# Tethered camera quadcopter

## Who needs it, and why
Police, fire and event-safety teams want a view over a site for a whole shift. Free-flying drones have to land too often. We want a four-armed quadcopter that is fed through a cable from the ground and carries its own steerable day and thermal cameras.

## Goals
- Hover at 90 m for 8 hours.
- Carry a 2.3 kg camera payload, which is part of this job.
- Pan without end, and tilt from 15° above the horizon to straight down, with a steady picture.
- Show nothing of the aircraft in the picture, at the horizon or below.
- Pack into a vehicle and go back together by hand, without tools.

## Targets
- 25 aircraft a year.
- Mass ready to fly, with cameras but without tether: 12.3 kg.
- Span over the turning rotors: 1.85 m at most.
- Full thrust at least 1.5 times the weight, hanging tether included.
- A controlled landing after any one rotor drive stops.
- 90 s of powered flight after ground power fails.
- Landings at 3 g on level ground.
- Work in showers and up to 35 °C.
- No 800 V part within a finger's reach in use.

## Must work with our ground unit
- 800 V DC, floating, at most 5.2 kW drawn.
- Tether 4 mm thick with an aramid braid and two cores, which also carry data. 100 m weighs 2.05 kg and has 4.7 ohm in the loop.
- The winch slips at 140 N.

## Maker
A machining, sheet-metal and welding shop, with outside suppliers for casting, forging, moulding, printing, plastics forming, springs, textiles, coatings and electronics. No carbon laminating, in house or outside.

The designer's answer:

**What has to be lifted**

I size the lift for 100 m of tether. My sum of the pieces is 13.3 kg with the cameras. Wiring adds 0.35 kg and the tether 2.05 kg, so the rotors hold up 15.7 kg, or 154 N.

Four single rotors are the obvious quadcopter. Inside 1.85 m they could be about 740 mm across, with 2.6 times the disc area of what I choose. They lose on one line of the brief: when one stops, nothing is left on that arm to balance the opposite one. So each arm carries two rotors, one above and one below, turning opposite ways. I estimate that a pair costs 12 per cent more torque for its thrust than lone rotors.

A stock 457 mm propeller is enough. Each rotor hovers at 154 / 8 = 19.3 N. At an estimated 0.0365 N m per newton, that is 0.70 N m of the motor's 1.0 N m continuous rating. The speed controller's limit of 1.2 N m gives 33 N a rotor, 65 N a pair and 1.7 times the weight. With one drive out, its arm and the opposite one can each give 30 N and the other two 47 N. By the same estimate, the lone rotor then takes 30 × 0.0365 / 1.12 = 0.98 N m of its motor's continuous 1.0 N m, which is too close to count as shown.

**Arms that come off by hand**

A folding arm would lay its pod and two 457 mm propellers against the legs and the camera. I let the arms pull out instead. Each is a rectangular tube, 25 by 38 mm, in a closed socket. Its forked end slides over a cross bolt, and one thumb bolt clamps it against the socket's roof. Keyed motor and lamp plugs come out with the arm, on loops of spare lead.

At full thrust the bending at the socket's mouth is 65 N × 400 mm = 26 N m. As a plain beam, a 0.8 mm wall sees under 30 MPa. The clamp loads that thin wall locally, though, and there I estimate about 270 MPa, more if the fit is loose. 6061 yields near 240 MPa, so the arm is 7075, near 500.

The centre is two 2 mm plates of 7075, 44 mm apart, with the sockets and leg blocks screwed between them. The arm's moment at the socket screws, 65 N × 467 mm = 30 N m, becomes a push and pull of 690 N in the plates. A single 4 mm plate would take it in bending: over a 60 mm width, 190 MPa.

**The tether must not steer the aircraft**

A tether fixed at the hull's edge, 150 mm off centre, would tip the aircraft with 140 N × 0.15 m = 21 N m. Fixed under the camera, it would pull through the camera's soft mounts. I hang a steel bail round the camera, pivoted on brackets under the leg blocks, so the pull goes into the frame. The bail swings 60° each way, fore and aft, to stops. Its bar is 10 by 1.2 mm tube; even as a simply supported beam it sees 140 × 314 / 4 = 11 N m, or 168 MPa. The tether lug is welded astride the bar, which so needs no hole. The braid ends at a link on that lug. The two cores go on with slack, tied along the bail, to a plug in the hull's side.

**Legs out of the picture**

Fixed legs would stand in every sideways view, so the legs swing up by 65°. Raised, the skids lie 240 mm above the lens and over 60 mm clear of the blade tips in plan.

A landing at 3 g puts 201 N on each skid, 178 mm outside the leg's pivot: 36 N m. A servo that stalls at 3.2 N m cannot hold that directly. It turns a crank that goes past dead centre on to a post, and the link then holds the leg. A toggle spring keeps the crank on its post at either end. Raising the leg takes about 0.5 N m by estimate, and the spring at most 79 N × 14 mm = 1.1 N m. That is half the stall torque, for a stroke of about 1.5 s.

**Cameras behind still windows**

A ball that tilts as a whole gives the wind a hold on the tilt axis. I let the head only pan, and tilt both cameras inside it. The price is tall curved windows. One arc of 95 mm radius serves the zoom camera from the horizon to straight down, so one weak cylinder lens corrects it.

Both axes are direct drive, which leaves no gear play to blur the picture. For pan, about 1.8 kg, taken as a cylinder of 75 mm radius, has ½ × 1.8 × 0.075² = 0.005 kg m². Reaching 120°/s in 0.1 s takes 0.11 N m of the motor's 0.5. For tilt, 0.5 kg that is 5 mm out of balance takes 0.025 of 0.25 N m. A slip ring makes the pan endless. A preloaded pair of angular contact bearings carries the pan axis, and one small bearing on each side the tilt.

The head hangs on four gel mounts of 3.4 N/mm. With some 2.4 kg on them they swing at 12 Hz, far below the rotors' 83 Hz in the hover.

**800 V in, 54 V out**

Three 1,600 W converters feed a 54 V bus with up to 89 A; hovering takes about 70 A. At their limit they draw 5.0 kW at 96 per cent efficiency, and the tether loses 6.5² × 4.7 = 0.2 kW.

They lose 200 W, and sit on a finned sink in the hull's floor, with two fans under it. At an estimated 0.23 K/W that is 46 K, or 81 °C on a 35 °C day, against 85 allowed.

A 2.6 Ah pack waits under the bus voltage and takes over when the bus sags. It gives 2.6 × 0.95 × 3600 / 88 A = 101 s. It also covers gusts, and the loss of a converter.

The line fuse sits in a touch-safe holder in the hull's rear wall and is changed from outside. The 800 V board hangs in a plastic hood inside the hull.

**Making 25 a year**

Nothing here earns an injection mould. Plates are cut by laser, blocks milled, tubes sawn, and the shells sintered from nylon powder. Carbon would make lighter arms and plates, but we have no one to laminate them. So I take aluminium, thin the walls and open bays in the plates.

Assembly starts on the lower plate with sockets, legs' drives, hub and input board. The converter stack is screwed on from below, so it comes out again with the frame closed. The upper plate follows, with battery and controllers; a hatch in it reaches the hub's terminals. Then come arms, hull, camera, bail, legs and canopy, and last the propellers and the tether.

**Check against the brief**

- Span: met, 1,200 + 457 = 1,657 mm.
- Mass: missed. 13.7 kg with the wiring, against 12.3, in part the price of aluminium. Walls and plates are already thinned, so I know no cheap way to lose 1.4 kg and ask the buyer: will 13.7 kg do?
- Payload: the camera head is carried in every sum above; its own 2.3 kg is to be weighed.
- 90 m for 8 hours: to be tested. The motors hover at about 70 per cent of their rating.
- Thrust: 1.7 by estimate, to be tested.
- One drive stopped: to be tested.
- 90 s without ground power: 101 s calculated, to be tested.
- Ground power: to be tested. Hovering takes about 4.1 kW, but the converters' limit on 100 m comes to 5.2 kW, with no margin. The tolerance of that limit has to be worked out, and the limit lowered to suit.
- Data through the tether: to be tested. A power line modem is coupled to the two cores.
- Pan and tilt: met, endless, and 20° up to 90° down. Steadiness is to be tested.
- Clear picture: missed. The bail and the tether hang in it. The pull must pass below the camera, so I know no cheap cure: can the buyer accept a 10 mm tube and the tether in some views? The raised skids and the blade tips stand about 20° above the lens, which is to be tested at the widest zoom.
- Packing without tools: to be tested. Each arm has one thumb bolt, and four hook-and-loop straps hold the tether's tail to the bail, where cable ties would have to be cut. Still open is whether the link's nut stays shut when it is only hand-tight; if not, it takes a spanner.
- Landing at 3 g: the struts see about 90 MPa; the whole gear is to be tested. It has no damper. A drop at 1 m/s would put an estimated 320 MPa into the struts, and I have not cleared the leg blocks for that; this sum is due before release.
- 35 °C and showers: to be tested. The margin is 4 K, and the shells are drained, not sealed; the 800 V board is varnished, and the other two still need it.
- Finger safety: to be tested with the hull on.
- Winch pull of 140 N: missed in part. Straight down, the bail's bar sees 168 MPa, but that leaves out the lug's weld at mid-span, beside which 42CrMo4 hardens; the weld and its heat treatment have to be worked out. A steep sideways pull is to be tested. Sideways it cannot swing, so a tether leaning 5° that way pulls with 12 N at 0.46 m below the arms, or 5.6 N m, which the rotors must balance. The flight controller must turn the aircraft until the tether leans fore or aft, where the bail can swing; how it senses the lean has to be worked out.

Nothing in the model that follows turns the aircraft to its tether. I hold back its release for that turning, for the sums and the varnish still open above and for the buyer's two answers.

design.py (build123d, millimetres) builds the pieces and their assembly, and ends with product, the parts list, where each made piece names the folder of its shop programs. Its other words: bodies: what moves as one, the first standing still; joins: how the copies of a body hold; joints: a tree, each at 0 in the pose drawn; stops: copies that meet at the end of a range; loops: pins that close a linkage; springs: their two ends; cables: drawn only; order: each copy with the way it comes from, and how far; show: about six seconds of the product at work; yearly: how many are made in a year; spec: the ratings, loads, sizes and flows of such a product; drives: what moves each axis; tools: tool points with their payload; balances: it walks, flies, swims or balances. Part 1 of 5:

FILE: design.py
"""The nose points to -y."""

from collections import defaultdict
from contextlib import contextmanager
from functools import cache
from math import acos, asin, atan, atan2, cos, degrees, hypot, pi, radians, sin, tan

from build123d import *


def polar(radius, angle):
    return radius * cos(radians(angle)), radius * sin(radians(angle))


def ring(radius, count, start=0):
    return [polar(radius, start + 360 * k / count) for k in range(count)]


def corners(x, y, centre=(0, 0)):
    return [(centre[0] + sx * x, centre[1] + sy * y) for sx, sy in ((1, 1), (-1, 1), (-1, -1), (1, -1))]


def turned(points, *angles):
    return [polar(hypot(x, y), degrees(atan2(y, x)) + angle) for angle in angles for x, y in points]


def both_sides(half):
    """An outline from its +x half."""
    return [*half, *[(-x, *rest) for x, *rest in reversed(half)]]


def flipped(outline, sx, sy):
    """An outline in another quadrant, with its corners in the same sense."""
    return [(sx * x, sy * y, r) for x, y, r in outline[::sx * sy]]


def at_z(points, z):
    return [(x, y, z) for x, y in points]


def at_y(points, y):
    return [(x, y, z) for x, z in points]


def at_x(points, x):
    return [(x, y, z) for y, z in points]


# ---- Sizes. Heights count from the plane of the arms.
HOVER = 1300  # of that plane above the floor
UP, DOWN, RIGHT, LEFT, BACK, FRONT = (0, 0, 1), (0, 0, -1), (1, 0, 0), (-1, 0, 0), (0, 1, 0), (0, -1, 0)
STANDING = (Align.CENTER, Align.CENTER, Align.MIN)
PITCH = {2.5: 0.45, 3: 0.5, 4: 0.7, 5: 0.8, 6: 1}  # ISO 261 coarse
CLEAR = {2.5: 2.9, 3: 3.4, 4: 4.5, 5: 5.5, 6: 6.6}  # ISO 273 medium
TAPPING_PILOT, TAPPING_CLEAR = 2.3, 3.2  # for 2.9 tapping screws
LEAD_IN = 0.5

# Arms
ROTOR_R = 600
ARM_ANGLES = {"front left": -135, "front right": -45, "rear right": 45, "rear left": 135}
ARM_W, ARM_H, ARM_CORNER = 25, 38, 6
ARM_WALL = 0.8
ARM_ROOT, ARM_TIP = 154, 561
ARM_FIT = 0.2
FITTING_W, FITTING_H = 30, 44
SOCKET_OUT, SOCKET_IN, SOCKET_CORNER = 46, 38, 2  # each way from the tube's end
SOCKET_DUCT = (24, 28, 5.5)
SOCKET_WINDOW_X, SOCKET_WINDOWS = -21, (16, 20)  # lightening holes under the canopy: upright between the screws, and across
SOCKET_BOLTS = corners(10, 7, (SOCKET_WINDOW_X, 0))
CROSS_BOLT_X, LOCK_BOLT_X, THUMB_BOLT_L = 11, 28, 50
THUMB_NOSE, FORK_W = (10, 4), 4.2  # the thumb bolt's nose clamps the tube to the socket's roof; the tube's forked end slides off the cross bolt
MOTOR_PLUG, MOTOR_PLUG_AT = (28, 20, 8), (136, 7.5)  # in the socket's duct
SLEEVE_D, POD_SLEEVE_D = 8, 6
PAD_SIZE, PAD_T, PAD_RADII = (36, 34), 8, (347, 460)
LAMP_SIZE, LAMP_PITCH, LAMP_FRONT, LAMP_REAR = (70, 12), 23, 435, 400
LAMP_LEAD_R, LAMP_LEAD_D = 505, 5
LAMP_PLUG, LAMP_PLUG_AT = (16, 6, 5), (172, 7.4, -8)  # in the tube's root, under the cross bolt
BOARD_T, BOARD_CORNER, LAMP_CORNER = 1.6, 3, 2

# Motor pods, about the rotor axis
COLLAR_X, COLLAR_L = -54, 18
COLLAR_BOLTS = [(-46.5, 10), (-46.5, -10)]
CORE_W, CORE_H, POD_L = 42, 24, 56
CORE_ROOM, CORE_ROOM_X, CORE_DUCT = (52, 33, 6.5), -1, 16
CRADLE_W, CRADLE_T, CRADLE_GAP, CRADLE_CORNER, CRADLE_FIT = 49, 3, 0.5, 2, 0.15
CHEEK_SCREWS = [(-15, 6.5), (15, 6.5)]
POD_VENT = 10
MOTOR_SEAT = CORE_H / 2 + CRADLE_T
MOTOR_D, MOTOR_H = 55, 37
MOTOR_BELL = (9, 30)
STATOR_D, STATOR_L, END_TURNS, AIR_GAP, BELL_WALL = 49, 20, 3.5, 0.3, 1
MOTOR_BOLTS = ring(12.5, 4, 45)  # M3 on a 25 circle
MOTOR_LEAD_X, MOTOR_LEAD_D, MOTOR_RELIEF = -18.5, 9, 11
MOTOR_BEARINGS = (3, 24)
PROP_D, PROP_PITCH, PROP_HUB, PROP_HUB_T, PROP_PILOT = 457, 155, 28, 7, 4
PROP_CHORDS = [(11, 15), (30, 26), (60, 39), (90, 43), (130, 38), (170, 30), (205, 20), (222, 11), (PROP_D / 2, 4)]  # radius, chord
PROP_BOLTS = ring(9, 2)
PROP_WASHER_D, PROP_WASHER_T = 26, 2
PROP_ANGLES = {"front left": (61, 103), "front right": (5, 59), "rear right": (111, 162), "rear left": (10, 47)}  # upper, lower

# Centre frame
PLATE_T = 2
DECK = FITTING_H / 2 + PLATE_T
PLATE_SIDE = [(123, -86, 8), (123, -26, 10), (143, -14, 3), (143, 14, 3), (123, 26, 10), (123, 86, 8)]  # from arm to arm, with a tab at the leg block
PLATE_FRONT, PLATE_REAR = [(68, -141, 8)], [(68, 141, 8)]
UPPER_FRONT, BRAKE_LAND = [(78, -131, 8)], [(-143, -66, 8)]
UPPER_REAR = [(80, 129, 8), (27, 129, 4), (27, 102, 6), (-70, 102, 10), (-92, 117, 6)]  # with a land for the stop receiver
TONGUE = [(30, -204, 5), (30, -141, 5)]
PLATE_WINDOW, PLATE_WINDOW_X, PLATE_WINDOW_Y = (50, 28, 6), 80, 98
END_BAY = [(42, 66, 8), (42, 95, 6), (70, 95, 5), (80, 106, 5), (60, 126, 8)]  # the bays leave a rim, a band from arm to arm, and webs to the leg blocks
HUB_BAY, SIDE_BAY = [(4, 24, 4), (34, 54, 3)], [(44, 24, 3), (103, 24, 6), (103, 64, 6), (84, 64, 6)]
HOOD_BAY, HOOD_WINDOW, HOOD_WINDOW_X = [(-44, -24, 3), (-88, -24, 6), (-88, -68, 3)], (40, 28, 6), -68  # clear of the input hood's screws
BATTERY_BAY, REGULATOR_BAY = [(24, 44, 4), (54, 74, 6), (54, 86, 5)], [(28, -52, 6), (76, -100, 6), (59, -117, 6)]
DECK_BAY, DECK_WINDOW, DECK_WINDOW_AT = [(59, -39, 3), (98, -39, 5), (98, -64, 5), (84, -64, 6)], (32, 34, 6), (84, -5)
HATCH = (64, 64, 8)  # over the hub's terminals
STANDOFF_D, CLINCH = 4.2, (5.4, 0.9, 7.9, 2)  # self-clinching M3 standoff; M4 nut: shank, its length, body, its height
ESC_SIZE, ESC_R, ESC_BOLTS = (56, 28, 12), 78, [(-18, 0), (18, 0)]
HUB_D, HUB_T, HUB_LOBE, HUB_SPACERS, HUB_BOLTS = 28, 2, 14, (15, 8), [(38, 0), (0, 9), (-38, 0), (0, -9)]
HUB_TOP = {"minus": HUB_SPACERS[0] + HUB_T - FITTING_H / 2, "plus": sum(HUB_SPACERS) + 2 * HUB_T - FITTING_H / 2}
HUB_TAP, HUB_MAIN, HUB_SIDE = (19, -8), (56, 9), {"minus": -1, "plus": 1}  # the plus pole's terminals, the first in an arm's directions; the minus pole is its mirror image
HUB_TAPS, HUB_MAINS = turned([HUB_TAP], 45, 135, 225, 315), turned([HUB_MAIN], 0, 180)
TAP_LUG, MAIN_LUG = (8, 0.8, 4.4, 9, 15), (10, 1.2, 7.2, 8, 18)  # ring, its thickness, barrel, from, to
BUS_POST_D, BUS_POST_HOLE, BUS_POST_L = 8, 12, {"plus": 30, "minus": 40}  # brass sleeves, soldered into the changeover board and clamped to the hub, metal to metal
MOTOR_WIRE, TAP_WIRE, LOOM, CORE, LEAD, THIN = 4.5, 3, 3, 1.5, 1, 0.8  # over the insulation
POST_D, POST_L, POST_THREAD = 8, 58, 10
HULL_POSTS = corners(112, 82)
BLOCK_SIZE, BLOCK_BOLTS, CANOPY_SCREW_X = (36, 14, 12), [(-5, 0), (5, 0)], 13

# Shells
SHELL_WALL = 2
CANOPY_X, CANOPY_REAR, CANOPY_DIAGONAL = 148, 145, 218  # the diagonal faces lie at |x| + |y|
CANOPY_RIM, CANOPY_EAVE, CANOPY_TOP, CANOPY_BLEND = -35, 38, 76, 4
NOSE_Y, NOSE_HALF, NOSE_ROOT, NOSE_SHOULDER, NOSE_APEX = -208, 35, 45, 8, 37
LEG_NOTCH = (33, 30)  # width, top
CANOPY_SCREW_Z = -FITTING_H / 2 + BLOCK_SIZE[2] / 2
BLOCK_Y = (NOSE_Y + SHELL_WALL + BLOCK_SIZE[1] / 2, CANOPY_REAR - SHELL_WALL - BLOCK_SIZE[1] / 2)
GASKET_T, GASKET_GAP, GASKET_W = 5, 3.5, 7  # the canopy's rim squeezes it by 30%
HULL_QUARTER = [(147, 71, 12), (122, 95, 12), (117, 111, 12), (60, 144, 16)]  # the wall steps out under each arm
HULL_RIM, HULL_BOTTOM, HULL_BLEND, HULL_FLANGE, HULL_BOSS = CANOPY_RIM - GASKET_GAP, -86, 9, 6, 16
LIMITER, POST_WASHER = (6, 4.3, 3), (12, 4.3, 1)  # the posts clamp this sleeve and washer, and the hull only lies between them
HULL_FAN, HULL_FAN_AT, GRILLE = (40, 10, 32), (32, 114), (3, 5, 7)  # side, thickness, hole pitch; slot, pitch, count
DRAINS, DRAIN_D = corners(128, 50), 3
TETHER_SOCKET, SOCKET_HOLE = (-45, -60), 16.4  # y, z in the left wall
BUTTON_Z, BUTTON_HOLE = -60, 12.4
FUSE_AT, FUSE_HOLE, FUSE_DEPTH = (-32, -61), 22.4, 46  # x, z in the rear wall: the line fuse is changed from outside
GROMMET_AT, GROMMET_HOLE = (62, -112), 12
ALTIMETER_Y, ALTIMETER_PLATE, ALTIMETER_DROP = -176, (58, 30, 4), 15
ALTIMETER_POSTS, ALTIMETER_BOLTS, ALTIMETER_LEAD_D = [(-24, 0), (24, 0)], [(-12, 0), (12, 0)], 9

# Power
FIN_COUNT, FIN_PITCH, FIN_T, FIN_H = 29, 7.25, 0.8, 12
SINK_W, SINK_L, SINK_BASE = (FIN_COUNT - 1) * FIN_PITCH + FIN_T, 184, 4
SINK_TOP = -DECK - POST_L
SINK_POSTS, SINK_HEAD_ROOM = corners(7 * FIN_PITCH, 84), 10  # screwed from below, each through a gap in one fin
SINK_RELIEF, SINK_RIB = (30, 2.5, 10.5), 14  # length, depth, corner: past the converters the base is thinned from above, but for a rib to each post
SINK_FAN, SINK_FAN_X = (80, 15, 71.5), (-6.5 * FIN_PITCH, 6.5 * FIN_PITCH)  # under the fins, blowing up into them
THERMAL_PAD_T = 0.2
BRICK_SIZE, BRICK_X, BRICK_BOLTS = (61, 117, 13), (-65, 0, 65), corners(50.8 / 2, 106.7 / 2)  # full brick
BRICK_POLES, BRICK_POLE_H = {"plus": (-12, 42), "minus": (12, 24)}, 3
BAR_SIZE, MAIN_LEAD_D = (146, 12, 2), 6
INPUT_SIZE, INPUT_AT, INPUT_DROP = (96, 78), (-58, -31), 30
HOOD_WALL, HOOD_DROP, HOOD_POST, HOOD_BOLTS = 1.5, 7, 7, [(-37, -14), (-37, 26), (38, -29), (38, 11)]
HEADER_Y, FRONT_SOCKET_X, SIDE_SOCKET_Y, COUPLING_SOCKET = -11, -11, 13, (-7, 32)  # on the input board
HEADER_PITCH, MOUTH_W, MOUTH_H = 7.62, 26, 19  # the hood's mouths take GMSTB 2,5/3-ST-7,62 plugs, 23 wide and 15 above the board
BRICK_Z = SINK_TOP + THERMAL_PAD_T
BAR_Z, INPUT_Z = BRICK_Z + BRICK_SIZE[2] + BRICK_POLE_H, -DECK - INPUT_DROP - BOARD_T
INPUT_BOLTS = corners(INPUT_SIZE[0] / 2 - 5, INPUT_SIZE[1] / 2 - 5)
CHANGEOVER_SIZE, CHANGEOVER_AT, BOARD_LIFT = (62, 92), (-79, -12), 6
REGULATOR_SIZE, REGULATOR_AT = (110, 70), (0, -94)
REGULATOR_BOLTS = corners(REGULATOR_SIZE[0] / 2 - 5, REGULATOR_SIZE[1] / 2 - 5)
CHANGEOVER_BOLTS = corners(CHANGEOVER_SIZE[0] / 2 - 5, CHANGEOVER_SIZE[1] / 2 - 5)
BUS_POSTS = {pole: (-HUB_MAIN[0], -side * HUB_MAIN[1]) for pole, side in HUB_SIDE.items()}
BUS_PADS = {pole: (x - CHANGEOVER_AT[0], y - CHANGEOVER_AT[1]) for pole, (x, y) in BUS_POSTS.items()}
PACK_PADS, PACK_HOLE, BUS_HOLE = {"plus": (-12, 39), "minus": (7, 39)}, 4.8, BUS_POST_D + 0.2  # the battery plug's leads are soldered into the board
BATTERY_SIZE, BATTERY_CORNER, BATTERY_Y = (144, 62, 43), 6, 69
PACK_PLUG, PACK_NOSE, PACK_PLUG_Z = (32, 17, 22), (28, 13, 5), 23  # in the pack's left end
PACK_CONTACTS, CONTACT_D, CONTACT_REACH, CONTACT_GRIP = [(-6, 0), (6, 0)], 8, 14, 0.05  # sprung pins, so much larger than their sockets
BRAKE_SIZE, BRAKE_AT, BRAKE_FOOT, BRAKE_PIN = (15, 50, 15), (-125, -48), 2, 10  # the brake resistor
BRAKE_BOLTS = turned([(-21.4 / 2, 39.7 / 2)], 0, 180)  # the standard 50 W aluminium housing
TRAY_FOOT, TRAY_WALL, TRAY_H, TRAY_BOLTS = 3, 2, 18, corners(84, 6, (0, -19))
TRAY_FEET = [(79.5, -19, 20, 22), (64, 20, 12, 12)]  # place and size, clear of the deck's screws
STRAP_X, STRAP_W, STRAP_T = 45, 20, 1
PILOT_SIZE, PILOT_Y, DAMPER_SIZE, DAMPERS = (50, 82, 16), -8, (14, 14, 6), corners(16, 32)  # flight controller
PILOT_PLATE, PILOT_BOLTS = [(26, -50, 4), (26, -34, 3), (41, -31, 4), (41, -21, 3), (28, -17, 3), (28, 17, 3), (41, 21, 3), (41, 33, 4)], corners(37, 26)
STOP_RECEIVER, STOP_RECEIVER_AT = (34, 22, 11), (46, 116)
MODEM_SIZE, MODEM_AT, MODEM_BOLTS = (44, 70, 16), (86, -5), [(0, -26), (0, 26)]
DECK_SLOT, DECK_SLOT_X = (12, 36, 5), 42

# Landing gear: the right side, in x and z
LEG_PIVOT, LEG_SPLAY, LEG_L, LEG_TRAVEL = (183, -43), 20.5, 509, 65
LEG_BLOCK_X, LEG_GAP, CHEEK_T = (108, 144), 25, 3
LEG_BLOCK_BOLTS, LEG_BLOCK_THREAD = corners(4.5, 7, (117.5, 0)), 9
CHEEK_BOLTS = [(138, 14), (138, -14), (113, 0)]
LEG_BLOCK_WINDOW, LEG_BLOCK_WINDOW_X, LEG_BLOCK_HOLE = (24, 17, 4.5), 130, 8
LEG_BLOCK_HOLES = [(LEG_BLOCK_WINDOW_X, z) for z in (15, -15)]
CHEEK_OUTLINE = [(108, 21, 2), (108, -21, 2), (150, -21, 6), (174, -57, 12), (197, -57, 12), (197, -24, 4), (211, -24, 3), (211, 21, 3)]
CRANK_AT, CRANK_R, LINK_L, HORN_R, HORN_ANGLE = (172, 0), 15, 36, 22, -10
CRANK_HUB, CRANK_TIP, HORN_TIP, LINK_EYE, LINK_WAIST, LINK_T = 8.5, 6, 6, 5.5, 6.5, 4.8
PIN_D, PIN_SEAT, CROSS_PIN = 6, 5, (3, 16)  # a link screw's shoulder is let into its lever, so its thread takes no bending
BUSH_FLANGE, END_PLAY = 1, 0.1
KNUCKLE_HALF = LEG_GAP / 2 - BUSH_FLANGE - END_PLAY
LEVER_FACE = 2.5
LEVER_T = KNUCKLE_HALF + LEVER_FACE
KNUCKLE_HUB, KNUCKLE_BODY, KNUCKLE_CORNER, KNUCKLE_Z, KNUCKLE_PIN = 10, 31, 9, (-17, -43), -32
SHAFT_D, SHAFT_COLLAR, SHAFT_BORE = 10, 12, 5.3
PIVOT_D, PIVOT_L = 8, LEG_GAP + 2 * CHEEK_T
SPLINE_D, SPLINE_TEETH, SPLINE_L = 5.9, 25, 4  # standard servo output
SERVO_BOLTS, SERVO_SPACER, SERVO_EAR = corners(49.5 / 2, 5, (10.1, 0)), 10, 2.5  # standard servo, from its output
END_POSTS, END_POST_D = [(204, 14), (204, -14)], 6
SPRING_ARM_R, SPRING_ARM_TIP, SPRING_ARM_T, SPRING_ARM_TURN = 14, 4.5, 6, 195  # the toggle spring presses the crank on to the nearer post with 0.55 N m or more
ANCHOR_D, ANCHOR_L, ANCHOR_GROOVE = 6, (8, 14), 2.5  # on the spring arm and on the leg's pivot
SPRING_D, SPRING_WIRE, SPRING_COILS = 10, 1.4, 19
STRUT_D, STRUT_WALL, STRUT_TOP, STRUT_FOOT = 25, 0.8, 19, 16
SKID_D, SKID_WALL, SKID_L, SKID_CAP = 16, 0.8, 534, (24, 20)  # it stands on the caps, and the tee is the skid's bump stop
TUBE_FIT = 0.15  # drawn tube strays by 0.1; adhesive or a clamp takes up the rest
TEE_D, TEE_H, TEE_NECK, TEE_BOSS, TEE_PIN = 30, 50, 12, 9.5, 23
TEE_LUG, TEE_LUG_Z, TEE_CLAMP = (23, 10), 34, (-19, 42)
TEE_SLIT, TEE_SLIT_R, TEE_SLIT_AT = 1.2, 20, (-31, 36)
MAST_X, MAST_D, MAST_WALL, MAST_Z = 221, 10, 1.5, (9, 188)
MAST_SOCKET_X, MAST_SOCKET_Z, MAST_LUG_X, MAST_LUG_Z = (211.5, 232), (-26, 33), 198, (9, 18.5)
MAST_SCREW_Z, MAST_DUCT, MAST_DIMPLE = 22, 7, 2.5  # the set screw's cone clocks the mast
SEAT_D, SEAT_T, SEAT_GRIP, RECEIVER_D, RECEIVER_H = 44, 3, 16, 55, 14
SEAT_LUG, SEAT_SCREW_Z, RECEIVER_BOLTS = 12.5, -9, [(0, -15), (0, 15)]  # these clock the compass


def crank_angle(retracted, side):
    """The crank's direction for a leg that is retracted so far; side tells the two solutions apart."""
    dx, dz = (p + h - c for p, h, c in zip(LEG_PIVOT, polar(HORN_R, LEG_SPLAY + HORN_ANGLE + retracted), CRANK_AT))
    reach = hypot(dx, dz)
    return degrees(atan2(dz, dx) + side * acos((CRANK_R**2 + reach**2 - LINK_L**2) / (2 * CRANK_R * reach)))


CRANK_DOWN, CRANK_UP = crank_angle(0, 1), crank_angle(LEG_TRAVEL, -1)  # gear down lies past dead centre
CRANK_PIN = tuple(c + d for c, d in zip(CRANK_AT, polar(CRANK_R, CRANK_DOWN)))
HORN_PIN = tuple(p + d for p, d in zip(LEG_PIVOT, polar(HORN_R, LEG_SPLAY + HORN_ANGLE)))
LOCK_POST = tuple(p + d for p, d in zip(CRANK_PIN, polar(CRANK_TIP + END_POST_D / 2, CRANK_DOWN + 75)))
UP_POST = tuple(c + p + d for c, p, d in zip(CRANK_AT, polar(CRANK_R, CRANK_UP), polar(CRANK_TIP + END_POST_D / 2, CRANK_UP - 60)))
SPRING_PIN = tuple(c + d for c, d in zip(CRANK_AT, polar(SPRING_ARM_R, CRANK_DOWN + SPRING_ARM_TURN)))
SPRING_L = hypot(SPRING_PIN[0] - LEG_PIVOT[0], SPRING_PIN[1] - LEG_PIVOT[1]) - ANCHOR_D

# Bail and tether
BAIL_X, BAIL_PIVOT, BAIL_DROP, BAIL_BEND, BAIL_SWING = 157, -62, 381, 45, 60
BAIL_D, BAIL_WALL, BAIL_FLAT, BAIL_END = 10, 1.2, 22, 10
BAIL_SHOULDER, BAIL_PLAY, BAIL_SPACER_D, BAIL_BUSH_L = 25, 0.2, 11, 4
TIE_X, TIE_DROPS, TIE_W = -70, (78, 195, 312), 10  # the tether's tail is strapped along the front of the left half
HANGER_X = BAIL_X + BAIL_WALL + BUSH_FLANGE + BAIL_PLAY - BAIL_SHOULDER + PIN_SEAT
BAIL_SPACER_L = BAIL_SHOULDER - PIN_SEAT - BAIL_BUSH_L - 2 * BAIL_PLAY
HANGER_REACH, HANGER_T, HANGER_WALL = 30.5, 5, 13
HANGER_HALF = [(12, 0, 0), (12, -26, 8.5), (31, -38, 4), (31, -49, 4)]  # y, z from the lower plate
STOP_R, STOP_SHOULDER = 26, 30  # two pins on each hanger stop the bail short of the tether's plug
STOP_ANGLE = BAIL_SWING + degrees(asin((BAIL_D + PIN_D) / 2 / STOP_R))
BAIL_STOPS = [(y, BAIL_PIVOT + z) for y, z in (polar(STOP_R, s * STOP_ANGLE - 90) for s in (1, -1))]
LUG_R, LUG_T, LUG_EYE, LUG_DROP = 8, 3, 7, 13  # sits astride the bar, which thus needs no hole
QUICK_LINK_R, QUICK_LINK_WIRE, QUICK_LINK_L = 6, 3, 32
TETHER_D, TETHER_LEAN, TETHER_EYE, TETHER_SWING = 4, 5, 5, 45
TAIL_Y = -(BAIL_D + TETHER_D) / 2
TAIL_BIGHT = (QUICK_LINK_R, -13)  # the tail rises in front of the link's far side, and so stays slack whichever way the tether pulls
BRAID_D, BRAID_FROM, BRAID_L = 13, 103, 565

# Camera mount
MOUNT_T, MOUNT_TOP = 2, HULL_BOTTOM - POST_L
MOUNT_HALF = [(50, -124, 5), (50, -90, 6), (120, -90, 6), (120, -74, 6), (80, -20, 20), (80, 20, 20), (120, 74, 6), (120, 90, 6)]
MOUNT_WINDOW, MOUNT_HOLE, MOUNT_RELIEF = [(76, 82, 3), (76, 36, 3), (108, 78, 3)], 118, 15
ISOLATORS, ISOLATOR_SIZE, ISOLATOR_D = corners(64, 78), 15, 18
FLOAT_Z = MOUNT_TOP + ISOLATOR_SIZE
FLOAT_OUTLINE = [(73, -87, 8), (73, 10, 6), (101, 14, 8), (101, 36, 8), (73, 40, 6), (73, 87, 8), (-73, 87, 8), (-73, -87, 8)]
FLOAT_WINDOW = (84, 130, 20)
TURRET_BOLTS, TURRET_SPACER = corners(51, 51), 20
VIDEO_SIZE, VIDEO_AT, VIDEO_BOLTS = (72, 30, 36), (10, -107), [(-28, -8), (28, 0)]
VIDEO_AERIAL, AERIAL_SIDE, AERIAL_D, AERIAL_L = (-22, 8), (94, 24), 10, 46

# Turret
PAN, TILT, TILT_RANGE = -14, 30, (-20, 90)  # tilt counts downward
FLANGE_D, FLANGE_T = 170, 3
FLANGE_Z = FLOAT_Z - TURRET_SPACER - FLANGE_T
NECK_D, NECK_L, NECK_WALL, NECK_BOLTS = 120, 49, 2.5, ring(54, 4)
PAN_MOTOR = dict(outer=60, stack=10, winding=4.5, gap=43, bore=33, rim=1.8)
PAN_BEARING, TILT_BEARING = (20, 23.8, 32, 7), (12, 14.9, 21, 5)  # 71804 and 6801: bore, inner ring, outside, width
BOND_GAP = 0.02  # a bearing's seat is so much larger, for retaining compound
PAN_STACK, PAN_FLOOR, PAN_LIP = 20, 26, 40  # below the flange
PAN_HOUSING_D, PAN_BOLTS, PAN_THREAD, PAN_DOWELS = 72, ring(33, 4, 45), 7, ring(33, 2)
PAN_RIM, PAN_WALL = 11, 2  # the housing keeps its full diameter only where screws and dowels sit
DOWEL_D, DOWEL_L, DOWEL_SEAT = 3, 8, 5
DOWEL_SLOT_L = 4  # of each pair of dowels one locates in a round hole, and the other clocks in a slot that points at it
PAN_LOCATOR, PAN_CLOCK = PAN_DOWELS
PAN_SHAFT_Z, PAN_SHAFT_BORE, PAN_SHOULDER = (6, 61), 14, 23  # below the flange
SLIP_RING_HOLE, SLIP_RING_BOLTS, SLIP_RING_STUB, SLIP_RING_L = 12.8, ring(9.25, 3), 5, 34  # capsule slip ring 12.5
COUPLING_T, PAN_LEAD_HOLES, PAN_LEAD_D = 5, [(25.5, 0), (-21, 0)], 6
DRUM_Z, DRUM_D, DRUM_L, DRUM_WEB = FLANGE_Z - NECK_L - 1, 121, 14, 4
DRUM_SPIGOT, DRUM_SPIGOT_L, DRUM_BORE, DRUM_HUB, DRUM_HUB_L = 113.8, 9, 106, 34, 7
COLLAR_SCREW_Z, COLLAR_ANGLES = -221, (-150, -96, -84, -30, 30, 90, 150)
YOKE_BOLTS, YOKE_SPACER = corners(30, 22), 25
YOKE_TOP = DRUM_Z - DRUM_WEB - YOKE_SPACER
TILT_Z = -335
YOKE_X, IDLER_X, YOKE_T, YOKE_W, YOKE_R = 50, 57, 3, 56, 40  # the webs' outer faces on the motor's and the idler's side
YOKE_DEPTH, YOKE_RIB, YOKE_HEAD, YOKE_CORNER = 12, 2.5, 12, 11  # a rib round each web and a solid head take the bearings' preload
BRIDGE_T, BRIDGE_WINDOW, BRIDGE_THREAD, BRIDGE_SCREW_Y, BRIDGE_DOWEL_Y = 10, (64, 28, 6.5), 8, 11, 21
BRIDGE_Z = YOKE_TOP - BRIDGE_T / 2 - TILT_Z  # its middle, above the tilt axis
YOKE_H = YOKE_TOP - TILT_Z
BRIDGE_SCREWS, BRIDGE_DOWELS = ([(-y, BRIDGE_Z), (y, BRIDGE_Z)] for y in (BRIDGE_SCREW_Y, BRIDGE_DOWEL_Y))
MOTOR_DOWELS, IDLER_DOWELS = BRIDGE_DOWELS, BRIDGE_DOWELS[::-1]  # hole, slot; the legs face opposite ways, and both are located by the front dowel
SLOT_LAND, SLOT_RELIEF = 4, 7  # a leg's slot is so deep, under a counterbore that clears the cutter's shank
LOOM_HOLE, LOOM_Z, SPIGOT_FIT, WAVE_WASHER = 6, -252, 0.03, (20.6, 17.4, 1)
TILT_MOTOR = dict(outer=50, stack=8, winding=4, gap=35, bore=26, rim=1.6)
TILT_SPIGOT, TILT_BOLTS, TILT_SEAT, TILT_HOUSING_L = 54, ring(33.5, 3, -90), 17, 24
IDLER_SPIGOT, IDLER_BOLTS, IDLER_SEAT = 31, ring(20, 3, -90), 1
HOUSING_FLANGE, HOUSING_SPIGOT_L, TILT_SHOULDER, TILT_LIP = 3, 2.5, 14.5, 18
TILT_LEAD_Z, TILT_LEAD_D, ENCODER_BOLTS = 13.5, 5, ring(15, 2)
CARRIER_X, CARRIER_T, CARRIER_FLOOR, CARRIER_TOP = 44.5, 3, -33, 16
CARRIER_IDLER_X = IDLER_X - YOKE_X + CARRIER_X  # leaves the loom room to turn beside the zoom camera
CARRIER_Y, CARRIER_WINDOW = (-42, 36), (24, 56, 6.5)
TILT_STOP = polar((CARRIER_TOP + 1.5) / cos(radians((TILT_RANGE[1] - TILT_RANGE[0]) / 2 + 1)), 90 + sum(TILT_RANGE) / 2)  # the carrier's top edge meets this screw 1 degree past each end
TRUNNION_PILOT, TRUNNION_BOLTS, TRUNNION_BORE = 10, ring(9, 3, 90), 7
TRUNNION_ACCESS = turned(TRUNNION_BOLTS, 180)  # the motor side's screws, driven through the idler's flange
ZOOM_X, ZOOM_L, ZOOM_REACH, ZOOM_BOLTS = -15, 90, 57, corners(17, 20, (0, 5))
THERMAL_Y, THERMAL_REACH, THERMAL_BOLTS = (-44, -14), 60, [(-21, 0), (-36, 0)]
DRIVER_SIZE, DRIVER_BOLTS, PAN_DRIVER_Y, HEAD_DRIVER_Z = (40, 18, 8), [(-16, 0), (16, 0)], -41, -252
READER_SIZE, READER_X, READER_BOLTS, CODE_RING, CODE_SPIGOT_L = (10, 27, 3.2), -13, [(-2, -10.5), (-2, 10.5)], (30, 16, 2), 1.5  # pan encoder
SENSOR_SIZE, SENSOR_AT = (18, 18, 5), (27, -24)  # inertial sensor
INTERFACE_SIZE, INTERFACE_AT, INTERFACE_BOLTS = (26, 40, 9), (26, 14), [(0, -14), (0, 14)]  # the cameras' 5 V supply and video link
CORRECTOR = (42, 3)  # cancels the day window's power of -0.04 dioptre
HEAD_X, HEAD_R, HEAD_TOP, HEAD_WALL = 79, 75, -224, 3
HEAD_SHOULDER, HEAD_HEEL, HEAD_BLEND = 20, 30, 16
CHIN_R, HEAD_LEAN = 95, 13  # one arc spans the zoom's pupil at every tilt, so one lens corrects it; above it the front leans back to the collar
CHIN_AT = CHIN_R - HEAD_R  # the arc's centre lies so far behind and above the tilt axis
HEAD_SEAM, HEAD_SEAM_Z, HEAD_NOTCH = 28, -260, (24, 30)
LAP_W, LAP_T, LAP_PLAY = 4, 1.5, 0.2  # the front half's lip lies inside the rear half
WINDOW_RISE, WINDOW_END, WINDOW_T, WINDOW_LEDGE, WINDOW_CORNER = 43, 24, 1, 3, 4  # the rise is the flat above the arc
DAY_WINDOW, THERMAL_WINDOW = (-46, 14), (16, 46)
FOIL_T, FOIL_DEPTH, FOIL_LIP, FOIL_SLOT = 0.4, 1.3, 1.2, 0.7  # infrared-grade polyethylene, bedded in silicone under a lip all round
WINDOW_PLAY = 0.35
MULLION_DEPTH = 10  # the rib behind the windows' joint
COVER_SIZE, COVER_T, COVER_SEAT, COVER_Z, COVER_BOLTS = (82, 104, 14), 5, 2.5, -322, corners(33, 36)
BLISTER_W, BLISTER_Y, BLISTER_H = 70, 15, 3  # the raised panel on the head's other side, level with the cover


# ---- Features that many pieces share
def facing(points, way):
    return [Location(Plane(p, z_dir=way)) for p in points]


def drill(points, way, d, depth):
    with Locations(*facing(points, way)):
        Cylinder(d / 2, depth, align=STANDING, mode=Mode.SUBTRACT)


def tap_blind(points, way, m, depth):
    drill(points, way, m, depth)
    drill(points, way, m - PITCH[m], depth + 2 * PITCH[m])


def dowel_seats(points, way):
    drill(points, way, DOWEL_D, DOWEL_SEAT + 1)
    drill(points, way, DOWEL_D - 0.2, DOWEL_SEAT + 2)


def dowel_slot(at):
    with BuildSketch() as slot:
        with Locations(at):
            SlotOverall(DOWEL_SLOT_L, DOWEL_D)
    return slot.sketch


def pierce(points, d):
    with Locations(*points):
        Circle(d / 2, mode=Mode.SUBTRACT)


def boss(points, d, z0, z1):
    with Locations(*at_z(points, z0)):
        Cylinder(d / 2, z1 - z0, align=STANDING)


def rounded(outline):
    """A face from corners (x, y, radius)."""
    with BuildSketch() as face:
        Polygon(*[corner[:2] for corner in outline], align=None)
        for x, y, radius in outline:
            if radius:
                fillet(face.vertices().sort_by_distance((x, y, 0))[0], radius)
    return face.sketch


def lever(hub, tip, length, angle=0):
    """Two eyes and their common tangents."""
    flank = degrees(acos((hub - tip) / length))
    (hx, hy), (tx, ty) = polar(hub, flank), polar(tip, flank)
    with BuildSketch() as face:
        Circle(hub)
        with Locations(polar(length, angle)):
            Circle(tip)
        Polygon(*turned([(hx, -hy), (length + tx, -ty), (length + tx, ty), (hx, hy)], angle), align=None)
    return face.sketch


def stepped(outside, inside=(), lead_in=LEAD_IN):
    """Half section of a turned piece from steps (diameter, from, to), rising along z, with broken edges."""
    wall = [(d / 2, z) for d, *ends in outside for z in ends]
    bore = [(d / 2, z) for d, *ends in inside for z in ends] or [(0, wall[0][1]), (0, wall[-1][1])]
    points = wall + bore[::-1]
    turns = zip(points[-1:] + points, points, points[1:] + points[:1])
    edges = [b for a, b, c in turns if b[0] and (b[0] - a[0]) * (c[1] - b[1]) > (b[1] - a[1]) * (c[0] - b[0])]
    with BuildSketch() as face:
        Polygon(*points, align=None)
        for r, z in edges:
            chamfer(face.vertices().sort_by_distance((r, z, 0))[0], lead_in)
    return Plane.XZ * face.sketch


def tube(d, bore, length):
    with BuildPart() as piece:
        with BuildSketch():
            Circle(d / 2)
            Circle(bore / 2, mode=Mode.SUBTRACT)
        extrude(amount=length)
    return piece.part


def slab(size, radius):
    with BuildPart() as piece:
        with BuildSketch():
            RectangleRounded(*size[:2], radius)
        extrude(amount=size[2])
    return piece.part


def spline_outline(d):
    return [polar(d / 2 - 0.3 * (k % 2), 180 * k / SPLINE_TEETH) for k in range(2 * SPLINE_TEETH)]


def shifted(points, dx, dy=0):
    return [(x + dx, y + dy) for x, y in points]


FRAME_BOLTS = turned(shifted(SOCKET_BOLTS, ARM_ROOT), *ARM_ANGLES.values()) + turned(LEG_BLOCK_BOLTS, 0, 180)
ESC_HOLES = turned(shifted(ESC_BOLTS, ESC_R), *ARM_ANGLES.values())
SINK_FAN_HOLES = [p for x in SINK_FAN_X for p in corners(SINK_FAN[2] / 2, SINK_FAN[2] / 2, (x, 0))]
HULL_FAN_HOLES = corners(HULL_FAN[2] / 2, HULL_FAN[2] / 2, HULL_FAN_AT)
STANDOFFS = shifted(CHANGEOVER_BOLTS, *CHANGEOVER_AT) + shifted(REGULATOR_BOLTS, *REGULATOR_AT)


# ---- Centre frame
def make_lower_plate():
    with BuildPart() as plate:
        with BuildSketch():
            add(rounded(both_sides(TONGUE + PLATE_FRONT + PLATE_SIDE + PLATE_REAR)))
            with Locations((PLATE_WINDOW_X, 0)):
                RectangleRounded(*PLATE_WINDOW, mode=Mode.SUBTRACT)
            with Locations((HOOD_WINDOW_X, 0)):
                RectangleRounded(*HOOD_WINDOW, mode=Mode.SUBTRACT)
            ends = [flipped(both_sides(bay), 1, sy) for bay in (END_BAY, HUB_BAY) for sy in (1, -1)]
            for bay in (*ends, SIDE_BAY, flipped(SIDE_BAY, 1, -1), flipped(SIDE_BAY, -1, 1), HOOD_BAY):
                add(rounded(bay), mode=Mode.SUBTRACT)
            pierce(FRAME_BOLTS + HULL_POSTS + SINK_POSTS, CLEAR[4])
            pierce(ESC_HOLES + shifted(HOOD_BOLTS, *INPUT_AT) + shifted(ALTIMETER_POSTS, 0, ALTIMETER_Y), CLEAR[3])
            pierce([p for y in BLOCK_Y for p in shifted(BLOCK_BOLTS, 0, y)], CLEAR[3])
            pierce([(0, ALTIMETER_Y)], ALTIMETER_LEAD_D)
            pierce(HUB_BOLTS, CLEAR[3])
        extrude(amount=PLATE_T)
    return plate.part


def make_upper_plate():
    with BuildPart() as plate:
        with BuildSketch():
            add(rounded(UPPER_FRONT + PLATE_SIDE + UPPER_REAR + flipped(PLATE_SIDE[3:], -1, 1) + BRAKE_LAND + flipped(UPPER_FRONT, -1, 1)))
            RectangleRounded(*HATCH, mode=Mode.SUBTRACT)
            with Locations(*both_sides([DECK_WINDOW_AT])):
                RectangleRounded(*DECK_WINDOW, mode=Mode.SUBTRACT)
            for bay in (both_sides(BATTERY_BAY), both_sides(REGULATOR_BAY), DECK_BAY, flipped(DECK_BAY, -1, 1)):
                add(rounded(bay), mode=Mode.SUBTRACT)
            pierce(corners(*HUB_MAIN), BUS_POST_HOLE)
            pierce(PILOT_BOLTS, 3)
            with Locations((DECK_SLOT_X, 0), (-DECK_SLOT_X, 0)):
                RectangleRounded(*DECK_SLOT, mode=Mode.SUBTRACT)
            pierce(FRAME_BOLTS, CLEAR[4])
            pierce(ESC_HOLES + shifted(MODEM_BOLTS, *MODEM_AT) + shifted(TRAY_BOLTS, 0, BATTERY_Y) + shifted(BRAKE_BOLTS, *BRAKE_AT), CLEAR[3])
            pierce(STANDOFFS, STANDOFF_D)
        extrude(amount=PLATE_T)
    return plate.part


def make_controller_plate():
    """Lies over the hatch, and lifts off with the flight controller."""
    with BuildPart() as plate:
        with BuildSketch():
            add(rounded(both_sides(PILOT_PLATE)))
            with Locations((0, PILOT_Y)):
                RectangleRounded(40, 44, 6, mode=Mode.SUBTRACT)
            pierce(PILOT_BOLTS, CLEAR[3])
        extrude(amount=PLATE_T)
    return plate.part


def tapped_rod(d, length):
    with BuildPart() as piece:
        revolve(stepped([(d, 0, length)], lead_in=0.3), Axis.Z)
        tap_blind([(0, 0, 0)], UP, 4, POST_THREAD)
        tap_blind([(0, 0, length)], DOWN, 4, POST_THREAD)
    return piece.part


def make_post():
    return tapped_rod(POST_D, POST_L)


def make_canopy_block():
    length, depth, height = BLOCK_SIZE
    with BuildPart() as block:
        Box(*BLOCK_SIZE, align=STANDING)
        drill(at_z(BLOCK_BOLTS, 0), UP, 3, height)
        drill([(x, -depth / 2, height / 2) for x in (-CANOPY_SCREW_X, CANOPY_SCREW_X)], BACK, 3, depth)
    return block.part


# ---- Shells
def canopy_body(inset):
    """The faceted outside, or with an inset the room within it."""
    nose_root = (NOSE_ROOT, NOSE_ROOT - CANOPY_DIAGONAL)
    shoulder = CANOPY_DIAGONAL - CANOPY_X
    plan = both_sides([(NOSE_HALF, NOSE_Y), nose_root, (CANOPY_X, -shoulder), (CANOPY_X, shoulder), (CANOPY_DIAGONAL - CANOPY_REAR, CANOPY_REAR)])
    roofs = [((*polar(CANOPY_DIAGONAL * cos(pi / 4), a), CANOPY_EAVE), (*polar(1, a), 1)) for a in ARM_ANGLES.values()]
    roofs.append(((0, CANOPY_REAR, CANOPY_EAVE), (0, 1, 1)))
    apex = Vector(0, NOSE_Y, NOSE_APEX)
    for s in (1, -1):
        gable = (Vector(s * NOSE_HALF, NOSE_Y, NOSE_SHOULDER) - apex).cross(Vector(s * nose_root[0], nose_root[1], CANOPY_EAVE) - apex)
        roofs += [((s * CANOPY_X, 0, CANOPY_EAVE), (s, 0, 1)), (apex, gable * s)]
    with BuildPart() as body:
        with BuildSketch(Plane.XY.offset(CANOPY_RIM - inset)):
            Polygon(*plan, align=None)
            if inset:
                offset(amount=-inset, kind=Kind.INTERSECTION)
        extrude(amount=CANOPY_TOP - CANOPY_RIM)
        for point, normal in roofs:
            split(bisect_by=Plane(point, z_dir=normal).offset(-inset), keep=Keep.BOTTOM)
        if not inset:
            fillet(body.edges().filter_by(lambda e: e.center().Z > CANOPY_RIM + 1), CANOPY_BLEND)
    return body.part

def make_canopy():
    with BuildPart() as canopy:
        add(canopy_body(0))
        add(canopy_body(SHELL_WALL), mode=Mode.SUBTRACT)
        with Locations((0, 0, FITTING_H / 2 + 1)), PolarLocations(ARM_ROOT, 4, 45):
            Box(20, FITTING_W + 2, 80, align=(Align.CENTER, Align.CENTER, Align.MAX), mode=Mode.SUBTRACT)
        with Locations((0, 0, LEG_NOTCH[1])), PolarLocations(CANOPY_X, 2):
            Box(20, LEG_NOTCH[0], 80, align=(Align.CENTER, Align.CENTER, Align.MAX), mode=Mode.SUBTRACT)
        screws = [(x, CANOPY_SCREW_Z) for x in (-CANOPY_SCREW_X, CANOPY_SCREW_X)]
        drill(at_y(screws, NOSE_Y), BACK, CLEAR[3], SHELL_WALL)
        drill(at_y(screws, CANOPY_REAR), FRONT, CLEAR[3], SHELL_WALL)
    return canopy.part


def hull_plan(inset):
    with BuildSketch() as plan:
        add(rounded(both_sides([(x, -y, r) for x, y, r in reversed(HULL_QUARTER)] + HULL_QUARTER)))
        if inset:
            offset(amount=-inset)
    return plan.sketch


def hull_body(inset):
    with BuildPart() as body:
        extrude(Plane.XY.offset(HULL_BOTTOM + inset) * hull_plan(inset), HULL_RIM - HULL_BOTTOM - 2 * inset)
        fillet(body.edges().group_by(Axis.Z)[0], HULL_BLEND - inset)
    return body.part


def make_lower_hull():
    side, rear = HULL_QUARTER[0][0], HULL_QUARTER[-1][1]
    with BuildPart() as hull:
        add(hull_body(0))
        add(hull_body(SHELL_WALL), mode=Mode.SUBTRACT)
        extrude(Plane.XY.offset(HULL_RIM) * hull_plan(HULL_FLANGE), -2 * SHELL_WALL, mode=Mode.SUBTRACT)
        boss(HULL_POSTS, HULL_BOSS, HULL_BOTTOM + 1, SINK_TOP)
        drill(at_z(HULL_POSTS, HULL_BOTTOM), UP, LIMITER[0] + 0.3, 10)
        drill(at_z(HULL_POSTS, HULL_BOTTOM), UP, POST_WASHER[0] + 0.6, POST_WASHER[2])
        with Locations((0, 0, HULL_BOTTOM)):
            Box(SINK_W + 1, SINK_L + 1, 3 * SHELL_WALL, mode=Mode.SUBTRACT)
        drill([(-side, 0, BAIL_PIVOT)], RIGHT, BAIL_SPACER_D + 1, 2 * side)
        drill(at_x(BAIL_STOPS, -side), RIGHT, PIN_D + 1, 2 * side)
        drill([(-side, *TETHER_SOCKET)], RIGHT, SOCKET_HOLE, 5)
        with BuildSketch(Plane.XY.offset(HULL_BOTTOM)):
            with Locations(HULL_FAN_AT):
                with GridLocations(GRILLE[1], 0, GRILLE[2], 1):
                    Rectangle(GRILLE[0], HULL_FAN[0])
                Circle(HULL_FAN[0] / 2 - 1.5, mode=Mode.INTERSECT)
        extrude(amount=SHELL_WALL, mode=Mode.SUBTRACT)
        drill(at_z(HULL_FAN_HOLES, HULL_BOTTOM), UP, CLEAR[3], SHELL_WALL)
        drill(at_z(DRAINS, HULL_BOTTOM), UP, DRAIN_D, SHELL_WALL)
        drill([(0, rear, BUTTON_Z)], FRONT, BUTTON_HOLE, 5)
        drill(at_y([FUSE_AT], rear), FRONT, FUSE_HOLE, 5)
        drill(at_z([GROMMET_AT], HULL_BOTTOM), UP, GROMMET_HOLE, SHELL_WALL)
    return hull.part


def make_gasket():
    """Keeps the two rims from chafing. The shells are not sealed: the hull's fan draws air in at the notches and under the nose."""
    with BuildPart() as gasket:
        with BuildSketch():
            add(hull_plan(-1))
            add(hull_plan(GASKET_W - 1), mode=Mode.SUBTRACT)
        extrude(amount=GASKET_T)
    return gasket.part


def make_altimeter_plate():
    with BuildPart() as plate:
        add(slab(ALTIMETER_PLATE, 4))
        drill(at_z(ALTIMETER_POSTS, 0), UP, 3, ALTIMETER_PLATE[2])
        drill(at_z(ALTIMETER_BOLTS, 0), UP, CLEAR[3], ALTIMETER_PLATE[2])
        drill([(0, 0, 0)], UP, ALTIMETER_LEAD_D, ALTIMETER_PLATE[2])
    return plate.part


# ---- Arms and pods
SOCKET_SEAT = Plane.YZ * Pos(0, -ARM_FIT / 2)  # all the play lies under the tube


def arm_seat():
    with BuildSketch() as seat:
        RectangleRounded(ARM_W + ARM_FIT, ARM_H + ARM_FIT, ARM_CORNER + ARM_FIT / 2)
    return seat.sketch


def make_arm_socket():
    with BuildPart() as socket:
        with BuildSketch():
            with Locations(((SOCKET_OUT - SOCKET_IN) / 2, 0)):
                RectangleRounded(SOCKET_OUT + SOCKET_IN, FITTING_W, SOCKET_CORNER)
        extrude(amount=FITTING_H / 2, both=True)
        extrude(SOCKET_SEAT * arm_seat(), SOCKET_OUT, mode=Mode.SUBTRACT)
        chamfer(socket.faces().sort_by(Axis.X)[-1].inner_wires().edges(), LEAD_IN)
        with BuildSketch(Plane.YZ):
            RectangleRounded(*SOCKET_DUCT)
        extrude(amount=-SOCKET_IN, mode=Mode.SUBTRACT)
        drill([(SOCKET_WINDOW_X, 0, -FITTING_H / 2)], UP, SOCKET_WINDOWS[0], FITTING_H)
        drill([(SOCKET_WINDOW_X, -FITTING_W / 2, 0)], BACK, SOCKET_WINDOWS[1], FITTING_W)
        drill(at_z(SOCKET_BOLTS, -FITTING_H / 2), UP, 4, FITTING_H)
        drill([(LOCK_BOLT_X, 0, -FITTING_H / 2)], UP, 5.2, FITTING_H)
        drill([(LOCK_BOLT_X, 0, -FITTING_H / 2)], UP, THUMB_NOSE[0] + 0.5, FITTING_H / 2)
        drill([(CROSS_BOLT_X, -FITTING_W / 2, 0)], BACK, 4.2, FITTING_W)
    return socket.part


def arm_fork():
    with BuildSketch() as fork:
        SlotCenterToCenter(2 * CROSS_BOLT_X, FORK_W)
    return fork.sketch


def make_arm():
    with BuildPart() as arm:
        with BuildSketch(Plane.YZ):
            RectangleRounded(ARM_W, ARM_H, ARM_CORNER)
            offset(amount=-ARM_WALL, mode=Mode.SUBTRACT)
        extrude(amount=ARM_TIP - ARM_ROOT)
        drill([(LOCK_BOLT_X, 0, -ARM_H / 2)], UP, 5.2, ARM_H)
        extrude(Plane.XZ * arm_fork(), ARM_W / 2, both=True, mode=Mode.SUBTRACT)
        drill(at_y(shifted(COLLAR_BOLTS, ROTOR_R - ARM_ROOT), -ARM_W / 2), BACK, 3.2, ARM_W)
        drill([(LAMP_LEAD_R - ARM_ROOT, 0, -ARM_H / 2)], UP, LAMP_LEAD_D, 3)
    return arm.part


def arm_sleeve(across, d, bore):
    half = across / 2 - ARM_WALL - 0.15
    with BuildPart() as sleeve:
        revolve(stepped([(d, -half, half)], [(bore, -half, half)], 0.2), Axis.Z)
    return sleeve.part


def make_long_sleeve():
    return arm_sleeve(ARM_H, SLEEVE_D, 5.2)


def make_short_sleeve():
    return arm_sleeve(ARM_W, POD_SLEEVE_D, 3.2)


def make_arm_pad():
    return slab((*PAD_SIZE, PAD_T), 3)


def make_lamp_board():
    return slab((*LAMP_SIZE, BOARD_T), LAMP_CORNER)


def mount_plan():
    shoulder = COLLAR_X + COLLAR_L
    side = [(COLLAR_X, FITTING_W / 2, 2), (shoulder + 3, FITTING_W / 2, 8.5), (shoulder + 12, CORE_W / 2, 8.5), (POD_L / 2, CORE_W / 2, 9)]
    return rounded([(x, -y, r) for x, y, r in side] + side[::-1])


def make_motor_mount():
    shoulder, seat = COLLAR_X + COLLAR_L, ARM_TIP - ROTOR_R
    with BuildPart() as mount:
        extrude(mount_plan(), FITTING_H / 2, both=True)
        with Locations((shoulder + 50, 0, CORE_H / 2 + 10), (shoulder + 50, 0, -CORE_H / 2 - 10)):
            Box(100, 100, 20, mode=Mode.SUBTRACT)
        extrude(Plane.YZ.offset(COLLAR_X) * arm_seat(), seat - COLLAR_X, mode=Mode.SUBTRACT)
        chamfer(mount.faces().sort_by(Axis.X)[0].inner_wires().edges(), LEAD_IN)
        with BuildSketch():
            with Locations((CORE_ROOM_X, 0)):
                RectangleRounded(*CORE_ROOM)
        extrude(amount=CORE_H, both=True, mode=Mode.SUBTRACT)
        drill([(seat, 0, 0)], RIGHT, CORE_DUCT, 20)
        drill(at_y(COLLAR_BOLTS, -CORE_W), BACK, 3.2, 2 * CORE_W)
        drill(at_y(turned(CHEEK_SCREWS, 0, 180), -CORE_W), BACK, 3, 2 * CORE_W)
        drill([(0, -CORE_W, 0)], BACK, POD_VENT, 2 * CORE_W)
    return mount.part


def make_motor_cradle():
    with BuildPart() as cradle:
        with BuildSketch(Plane.XY.offset(CRADLE_GAP)):
            RectangleRounded(POD_L, CRADLE_W, CRADLE_CORNER)
        extrude(amount=MOTOR_SEAT - CRADLE_GAP)
        Box(2 * POD_L, CORE_W + CRADLE_FIT, CORE_H, mode=Mode.SUBTRACT)
        drill(at_z(MOTOR_BOLTS, 0), UP, CLEAR[3], MOTOR_SEAT)
        drill([(0, 0, 0)], UP, MOTOR_RELIEF, MOTOR_SEAT)
        drill([(MOTOR_LEAD_X, 0, 0)], UP, MOTOR_LEAD_D, MOTOR_SEAT)
        drill(at_y(CHEEK_SCREWS, -CRADLE_W), BACK, CLEAR[3], 2 * CRADLE_W)
        drill([(0, -CRADLE_W, 0)], BACK, POD_VENT, 2 * CRADLE_W)
    return cradle.part


def make_propeller_washer():
    with BuildPart() as washer:
        add(tube(PROP_WASHER_D, CLEAR[4], PROP_WASHER_T))
        drill(at_z(PROP_BOLTS, 0), UP, CLEAR[3], PROP_WASHER_T)
    return washer.part


# ---- Power
def sink_outline():
    edges = [-SINK_W / 2 + k * FIN_PITCH for k in range(FIN_COUNT)]
    comb = [p for x in edges for p in ((x, -SINK_BASE), (x, -SINK_BASE - FIN_H), (x + FIN_T, -SINK_BASE - FIN_H), (x + FIN_T, -SINK_BASE))]
    return [(-SINK_W / 2, 0), *comb[1:-1], (SINK_W / 2, 0)]


BRICK_HOLES = [p for x in BRICK_X for p in shifted(BRICK_BOLTS, x)]


def sink_reliefs():
    length, _, corner = SINK_RELIEF
    pitch = 2 * SINK_POSTS[0][0]
    with BuildSketch() as reliefs:
        with GridLocations(pitch, SINK_L, 3, 2):
            RectangleRounded(pitch - SINK_RIB, 2 * length, corner)
    return reliefs.sketch


def make_heat_sink():
    with BuildPart() as sink:
        with BuildSketch(Plane.XZ):
            Polygon(*sink_outline(), align=None)
        extrude(amount=SINK_L / 2, both=True)
        extrude(sink_reliefs(), -SINK_RELIEF[1], mode=Mode.SUBTRACT)
        drill(at_z(BRICK_HOLES + SINK_FAN_HOLES, 0), DOWN, 3, SINK_BASE)
        drill(at_z(SINK_POSTS, 0), DOWN, CLEAR[4], SINK_BASE)
        drill(at_z(SINK_POSTS, -SINK_BASE), DOWN, SINK_HEAD_ROOM, FIN_H)
    return sink.part


def make_bus_bar():
    with BuildPart() as bar:
        add(slab(BAR_SIZE, 3))
        drill([(x, 0, 0) for x in BRICK_X], UP, CLEAR[4], BAR_SIZE[2])
    return bar.part


def make_hub_disc():
    """The plus pole; turned over it is the minus pole, whose terminals lie between its lobes."""
    webs = [((0, 0), tap) for tap in HUB_TAPS]
    for k in (0, 1):
        webs += [(HUB_TAPS[2 * k], HUB_BOLTS[2 * k]), (HUB_BOLTS[2 * k], HUB_MAINS[k])]
    with BuildPart() as disc:
        with BuildSketch():
            Circle(HUB_D / 2)
            for start, end in webs:
                SlotCenterPoint((Vector(start) + Vector(end)) / 2, end, HUB_LOBE)
            offset(amount=1.5)
            offset(amount=-1.5)
            pierce(HUB_BOLTS, CLEAR[3])
            pierce(HUB_TAPS + HUB_MAINS, CLINCH[0])
        extrude(amount=HUB_T)
    return disc.part


def circuit_board(size, bolts):
    with BuildPart() as board:
        add(slab((*size, BOARD_T), BOARD_CORNER))
        drill(at_z(bolts, 0), UP, 3.2, BOARD_T)
    return board.part


def make_input_board():
    return circuit_board(INPUT_SIZE, INPUT_BOLTS)


def make_changeover_board():
    with BuildPart() as board:
        add(circuit_board(CHANGEOVER_SIZE, CHANGEOVER_BOLTS))
        drill(at_z(BUS_PADS.values(), 0), UP, BUS_HOLE, BOARD_T)
        drill(at_z(PACK_PADS.values(), 0), UP, PACK_HOLE, BOARD_T)
    return board.part


def make_regulator_board():
    return circuit_board(REGULATOR_SIZE, REGULATOR_BOLTS)


def make_input_hood():
    """Sheds drips, keeps fingers off the 800 V and is all that joins its board to the frame. The board drops out with its plugs in; z = 0 is the lower plate's underside."""
    length, width = (size + 1 for size in INPUT_SIZE)
    rim, ceiling = -INPUT_DROP - BOARD_T - 1.4, -HOOD_DROP - HOOD_WALL
    mouths = [((-length / 2, HEADER_Y), (6, MOUTH_W)), ((length / 2, 0), (6, MOUTH_W + 2 * SIDE_SOCKET_Y)), ((FRONT_SOCKET_X, -width / 2), (MOUTH_W, 6)), ((COUPLING_SOCKET[0], width / 2), (5, 6))]
    with BuildPart() as hood:
        with BuildSketch(Plane.XY.offset(rim)):
            RectangleRounded(length + 2 * HOOD_WALL, width + 2 * HOOD_WALL, BOARD_CORNER + 2)
        extrude(amount=-HOOD_DROP - rim)
        with BuildSketch(Plane.XY.offset(rim)):
            RectangleRounded(length, width, BOARD_CORNER + 0.5)
        extrude(amount=ceiling - rim, mode=Mode.SUBTRACT)
        for at, size in mouths:
            with Locations((*at, rim)):
                Box(*size, MOUTH_H - INPUT_DROP - rim, align=STANDING, mode=Mode.SUBTRACT)
        boss(INPUT_BOLTS, HOOD_POST, -INPUT_DROP, ceiling)
        drill(at_z(INPUT_BOLTS, -INPUT_DROP), UP, TAPPING_PILOT, 10)
        boss(HOOD_BOLTS, HOOD_POST, ceiling - 2.5, 0)
        drill(at_z(HOOD_BOLTS, 0), DOWN, TAPPING_PILOT, 9)
    return hood.part


def make_battery_tray():
    length, width = BATTERY_SIZE[0] + 1, BATTERY_SIZE[1] + 1
    floor = TRAY_FOOT + TRAY_WALL
    with BuildPart() as tray:
        with BuildSketch(Plane.XY.offset(TRAY_FOOT)):
            RectangleRounded(length + 2 * TRAY_WALL, width + 2 * TRAY_WALL, 3)
        extrude(amount=TRAY_H - TRAY_FOOT)
        with BuildSketch():
            for x, y, *size in TRAY_FEET:
                with Locations((x, y), (-x, y)):
                    RectangleRounded(*size, 3)
        extrude(amount=TRAY_FOOT)
        with Locations((0, 0, floor)):
            Box(length, width, TRAY_H, align=STANDING, mode=Mode.SUBTRACT)
        with GridLocations(2 * STRAP_X, width + 4, 2, 2):
            Box(STRAP_W + 2, 5, 2 * TRAY_H + 1, mode=Mode.SUBTRACT)
        drill(at_z(TRAY_BOLTS, 0), UP, CLEAR[3], TRAY_FOOT)
    return tray.part


def make_damping_pad():
    return slab(DAMPER_SIZE, 1)


# ---- Landing gear
def make_leg_block():
    with BuildPart() as block:
        with BuildSketch(Plane.XZ):
            with Locations((sum(LEG_BLOCK_X) / 2, 0)):
                RectangleRounded(LEG_BLOCK_X[1] - LEG_BLOCK_X[0], FITTING_H, 1)
            with Locations((LEG_BLOCK_WINDOW_X, 0)):
                RectangleRounded(*LEG_BLOCK_WINDOW, mode=Mode.SUBTRACT)
            pierce(LEG_BLOCK_HOLES, LEG_BLOCK_HOLE)
            pierce(CHEEK_BOLTS, 4)
        extrude(amount=LEG_GAP / 2, both=True)
        tap_blind(at_z(LEG_BLOCK_BOLTS, FITTING_H / 2), DOWN, 4, LEG_BLOCK_THREAD)
        tap_blind(at_z(LEG_BLOCK_BOLTS, -FITTING_H / 2), UP, 4, LEG_BLOCK_THREAD)
    return block.part


def make_leg_cheek():
    with BuildPart() as cheek:
        with BuildSketch():
            add(rounded(CHEEK_OUTLINE))
            pierce(CHEEK_BOLTS, CLEAR[4])
            pierce(END_POSTS + [LOCK_POST, UP_POST], 3.2)
            pierce(shifted(SERVO_BOLTS, *CRANK_AT), 3)
            pierce([CRANK_AT], SHAFT_D + 2)
            pierce([LEG_PIVOT], PIVOT_D)
        extrude(amount=CHEEK_T)
    return cheek.part


def make_leg_pivot():
    return tapped_rod(PIVOT_D - 0.02, PIVOT_L)


SPRING_ARM_Y = -LEG_GAP / 2 - CHEEK_T - 1  # its inner face
SHAFT_ENDS = (SPRING_ARM_Y - SPRING_ARM_T, LEG_GAP / 2 + CHEEK_T + 0.6)
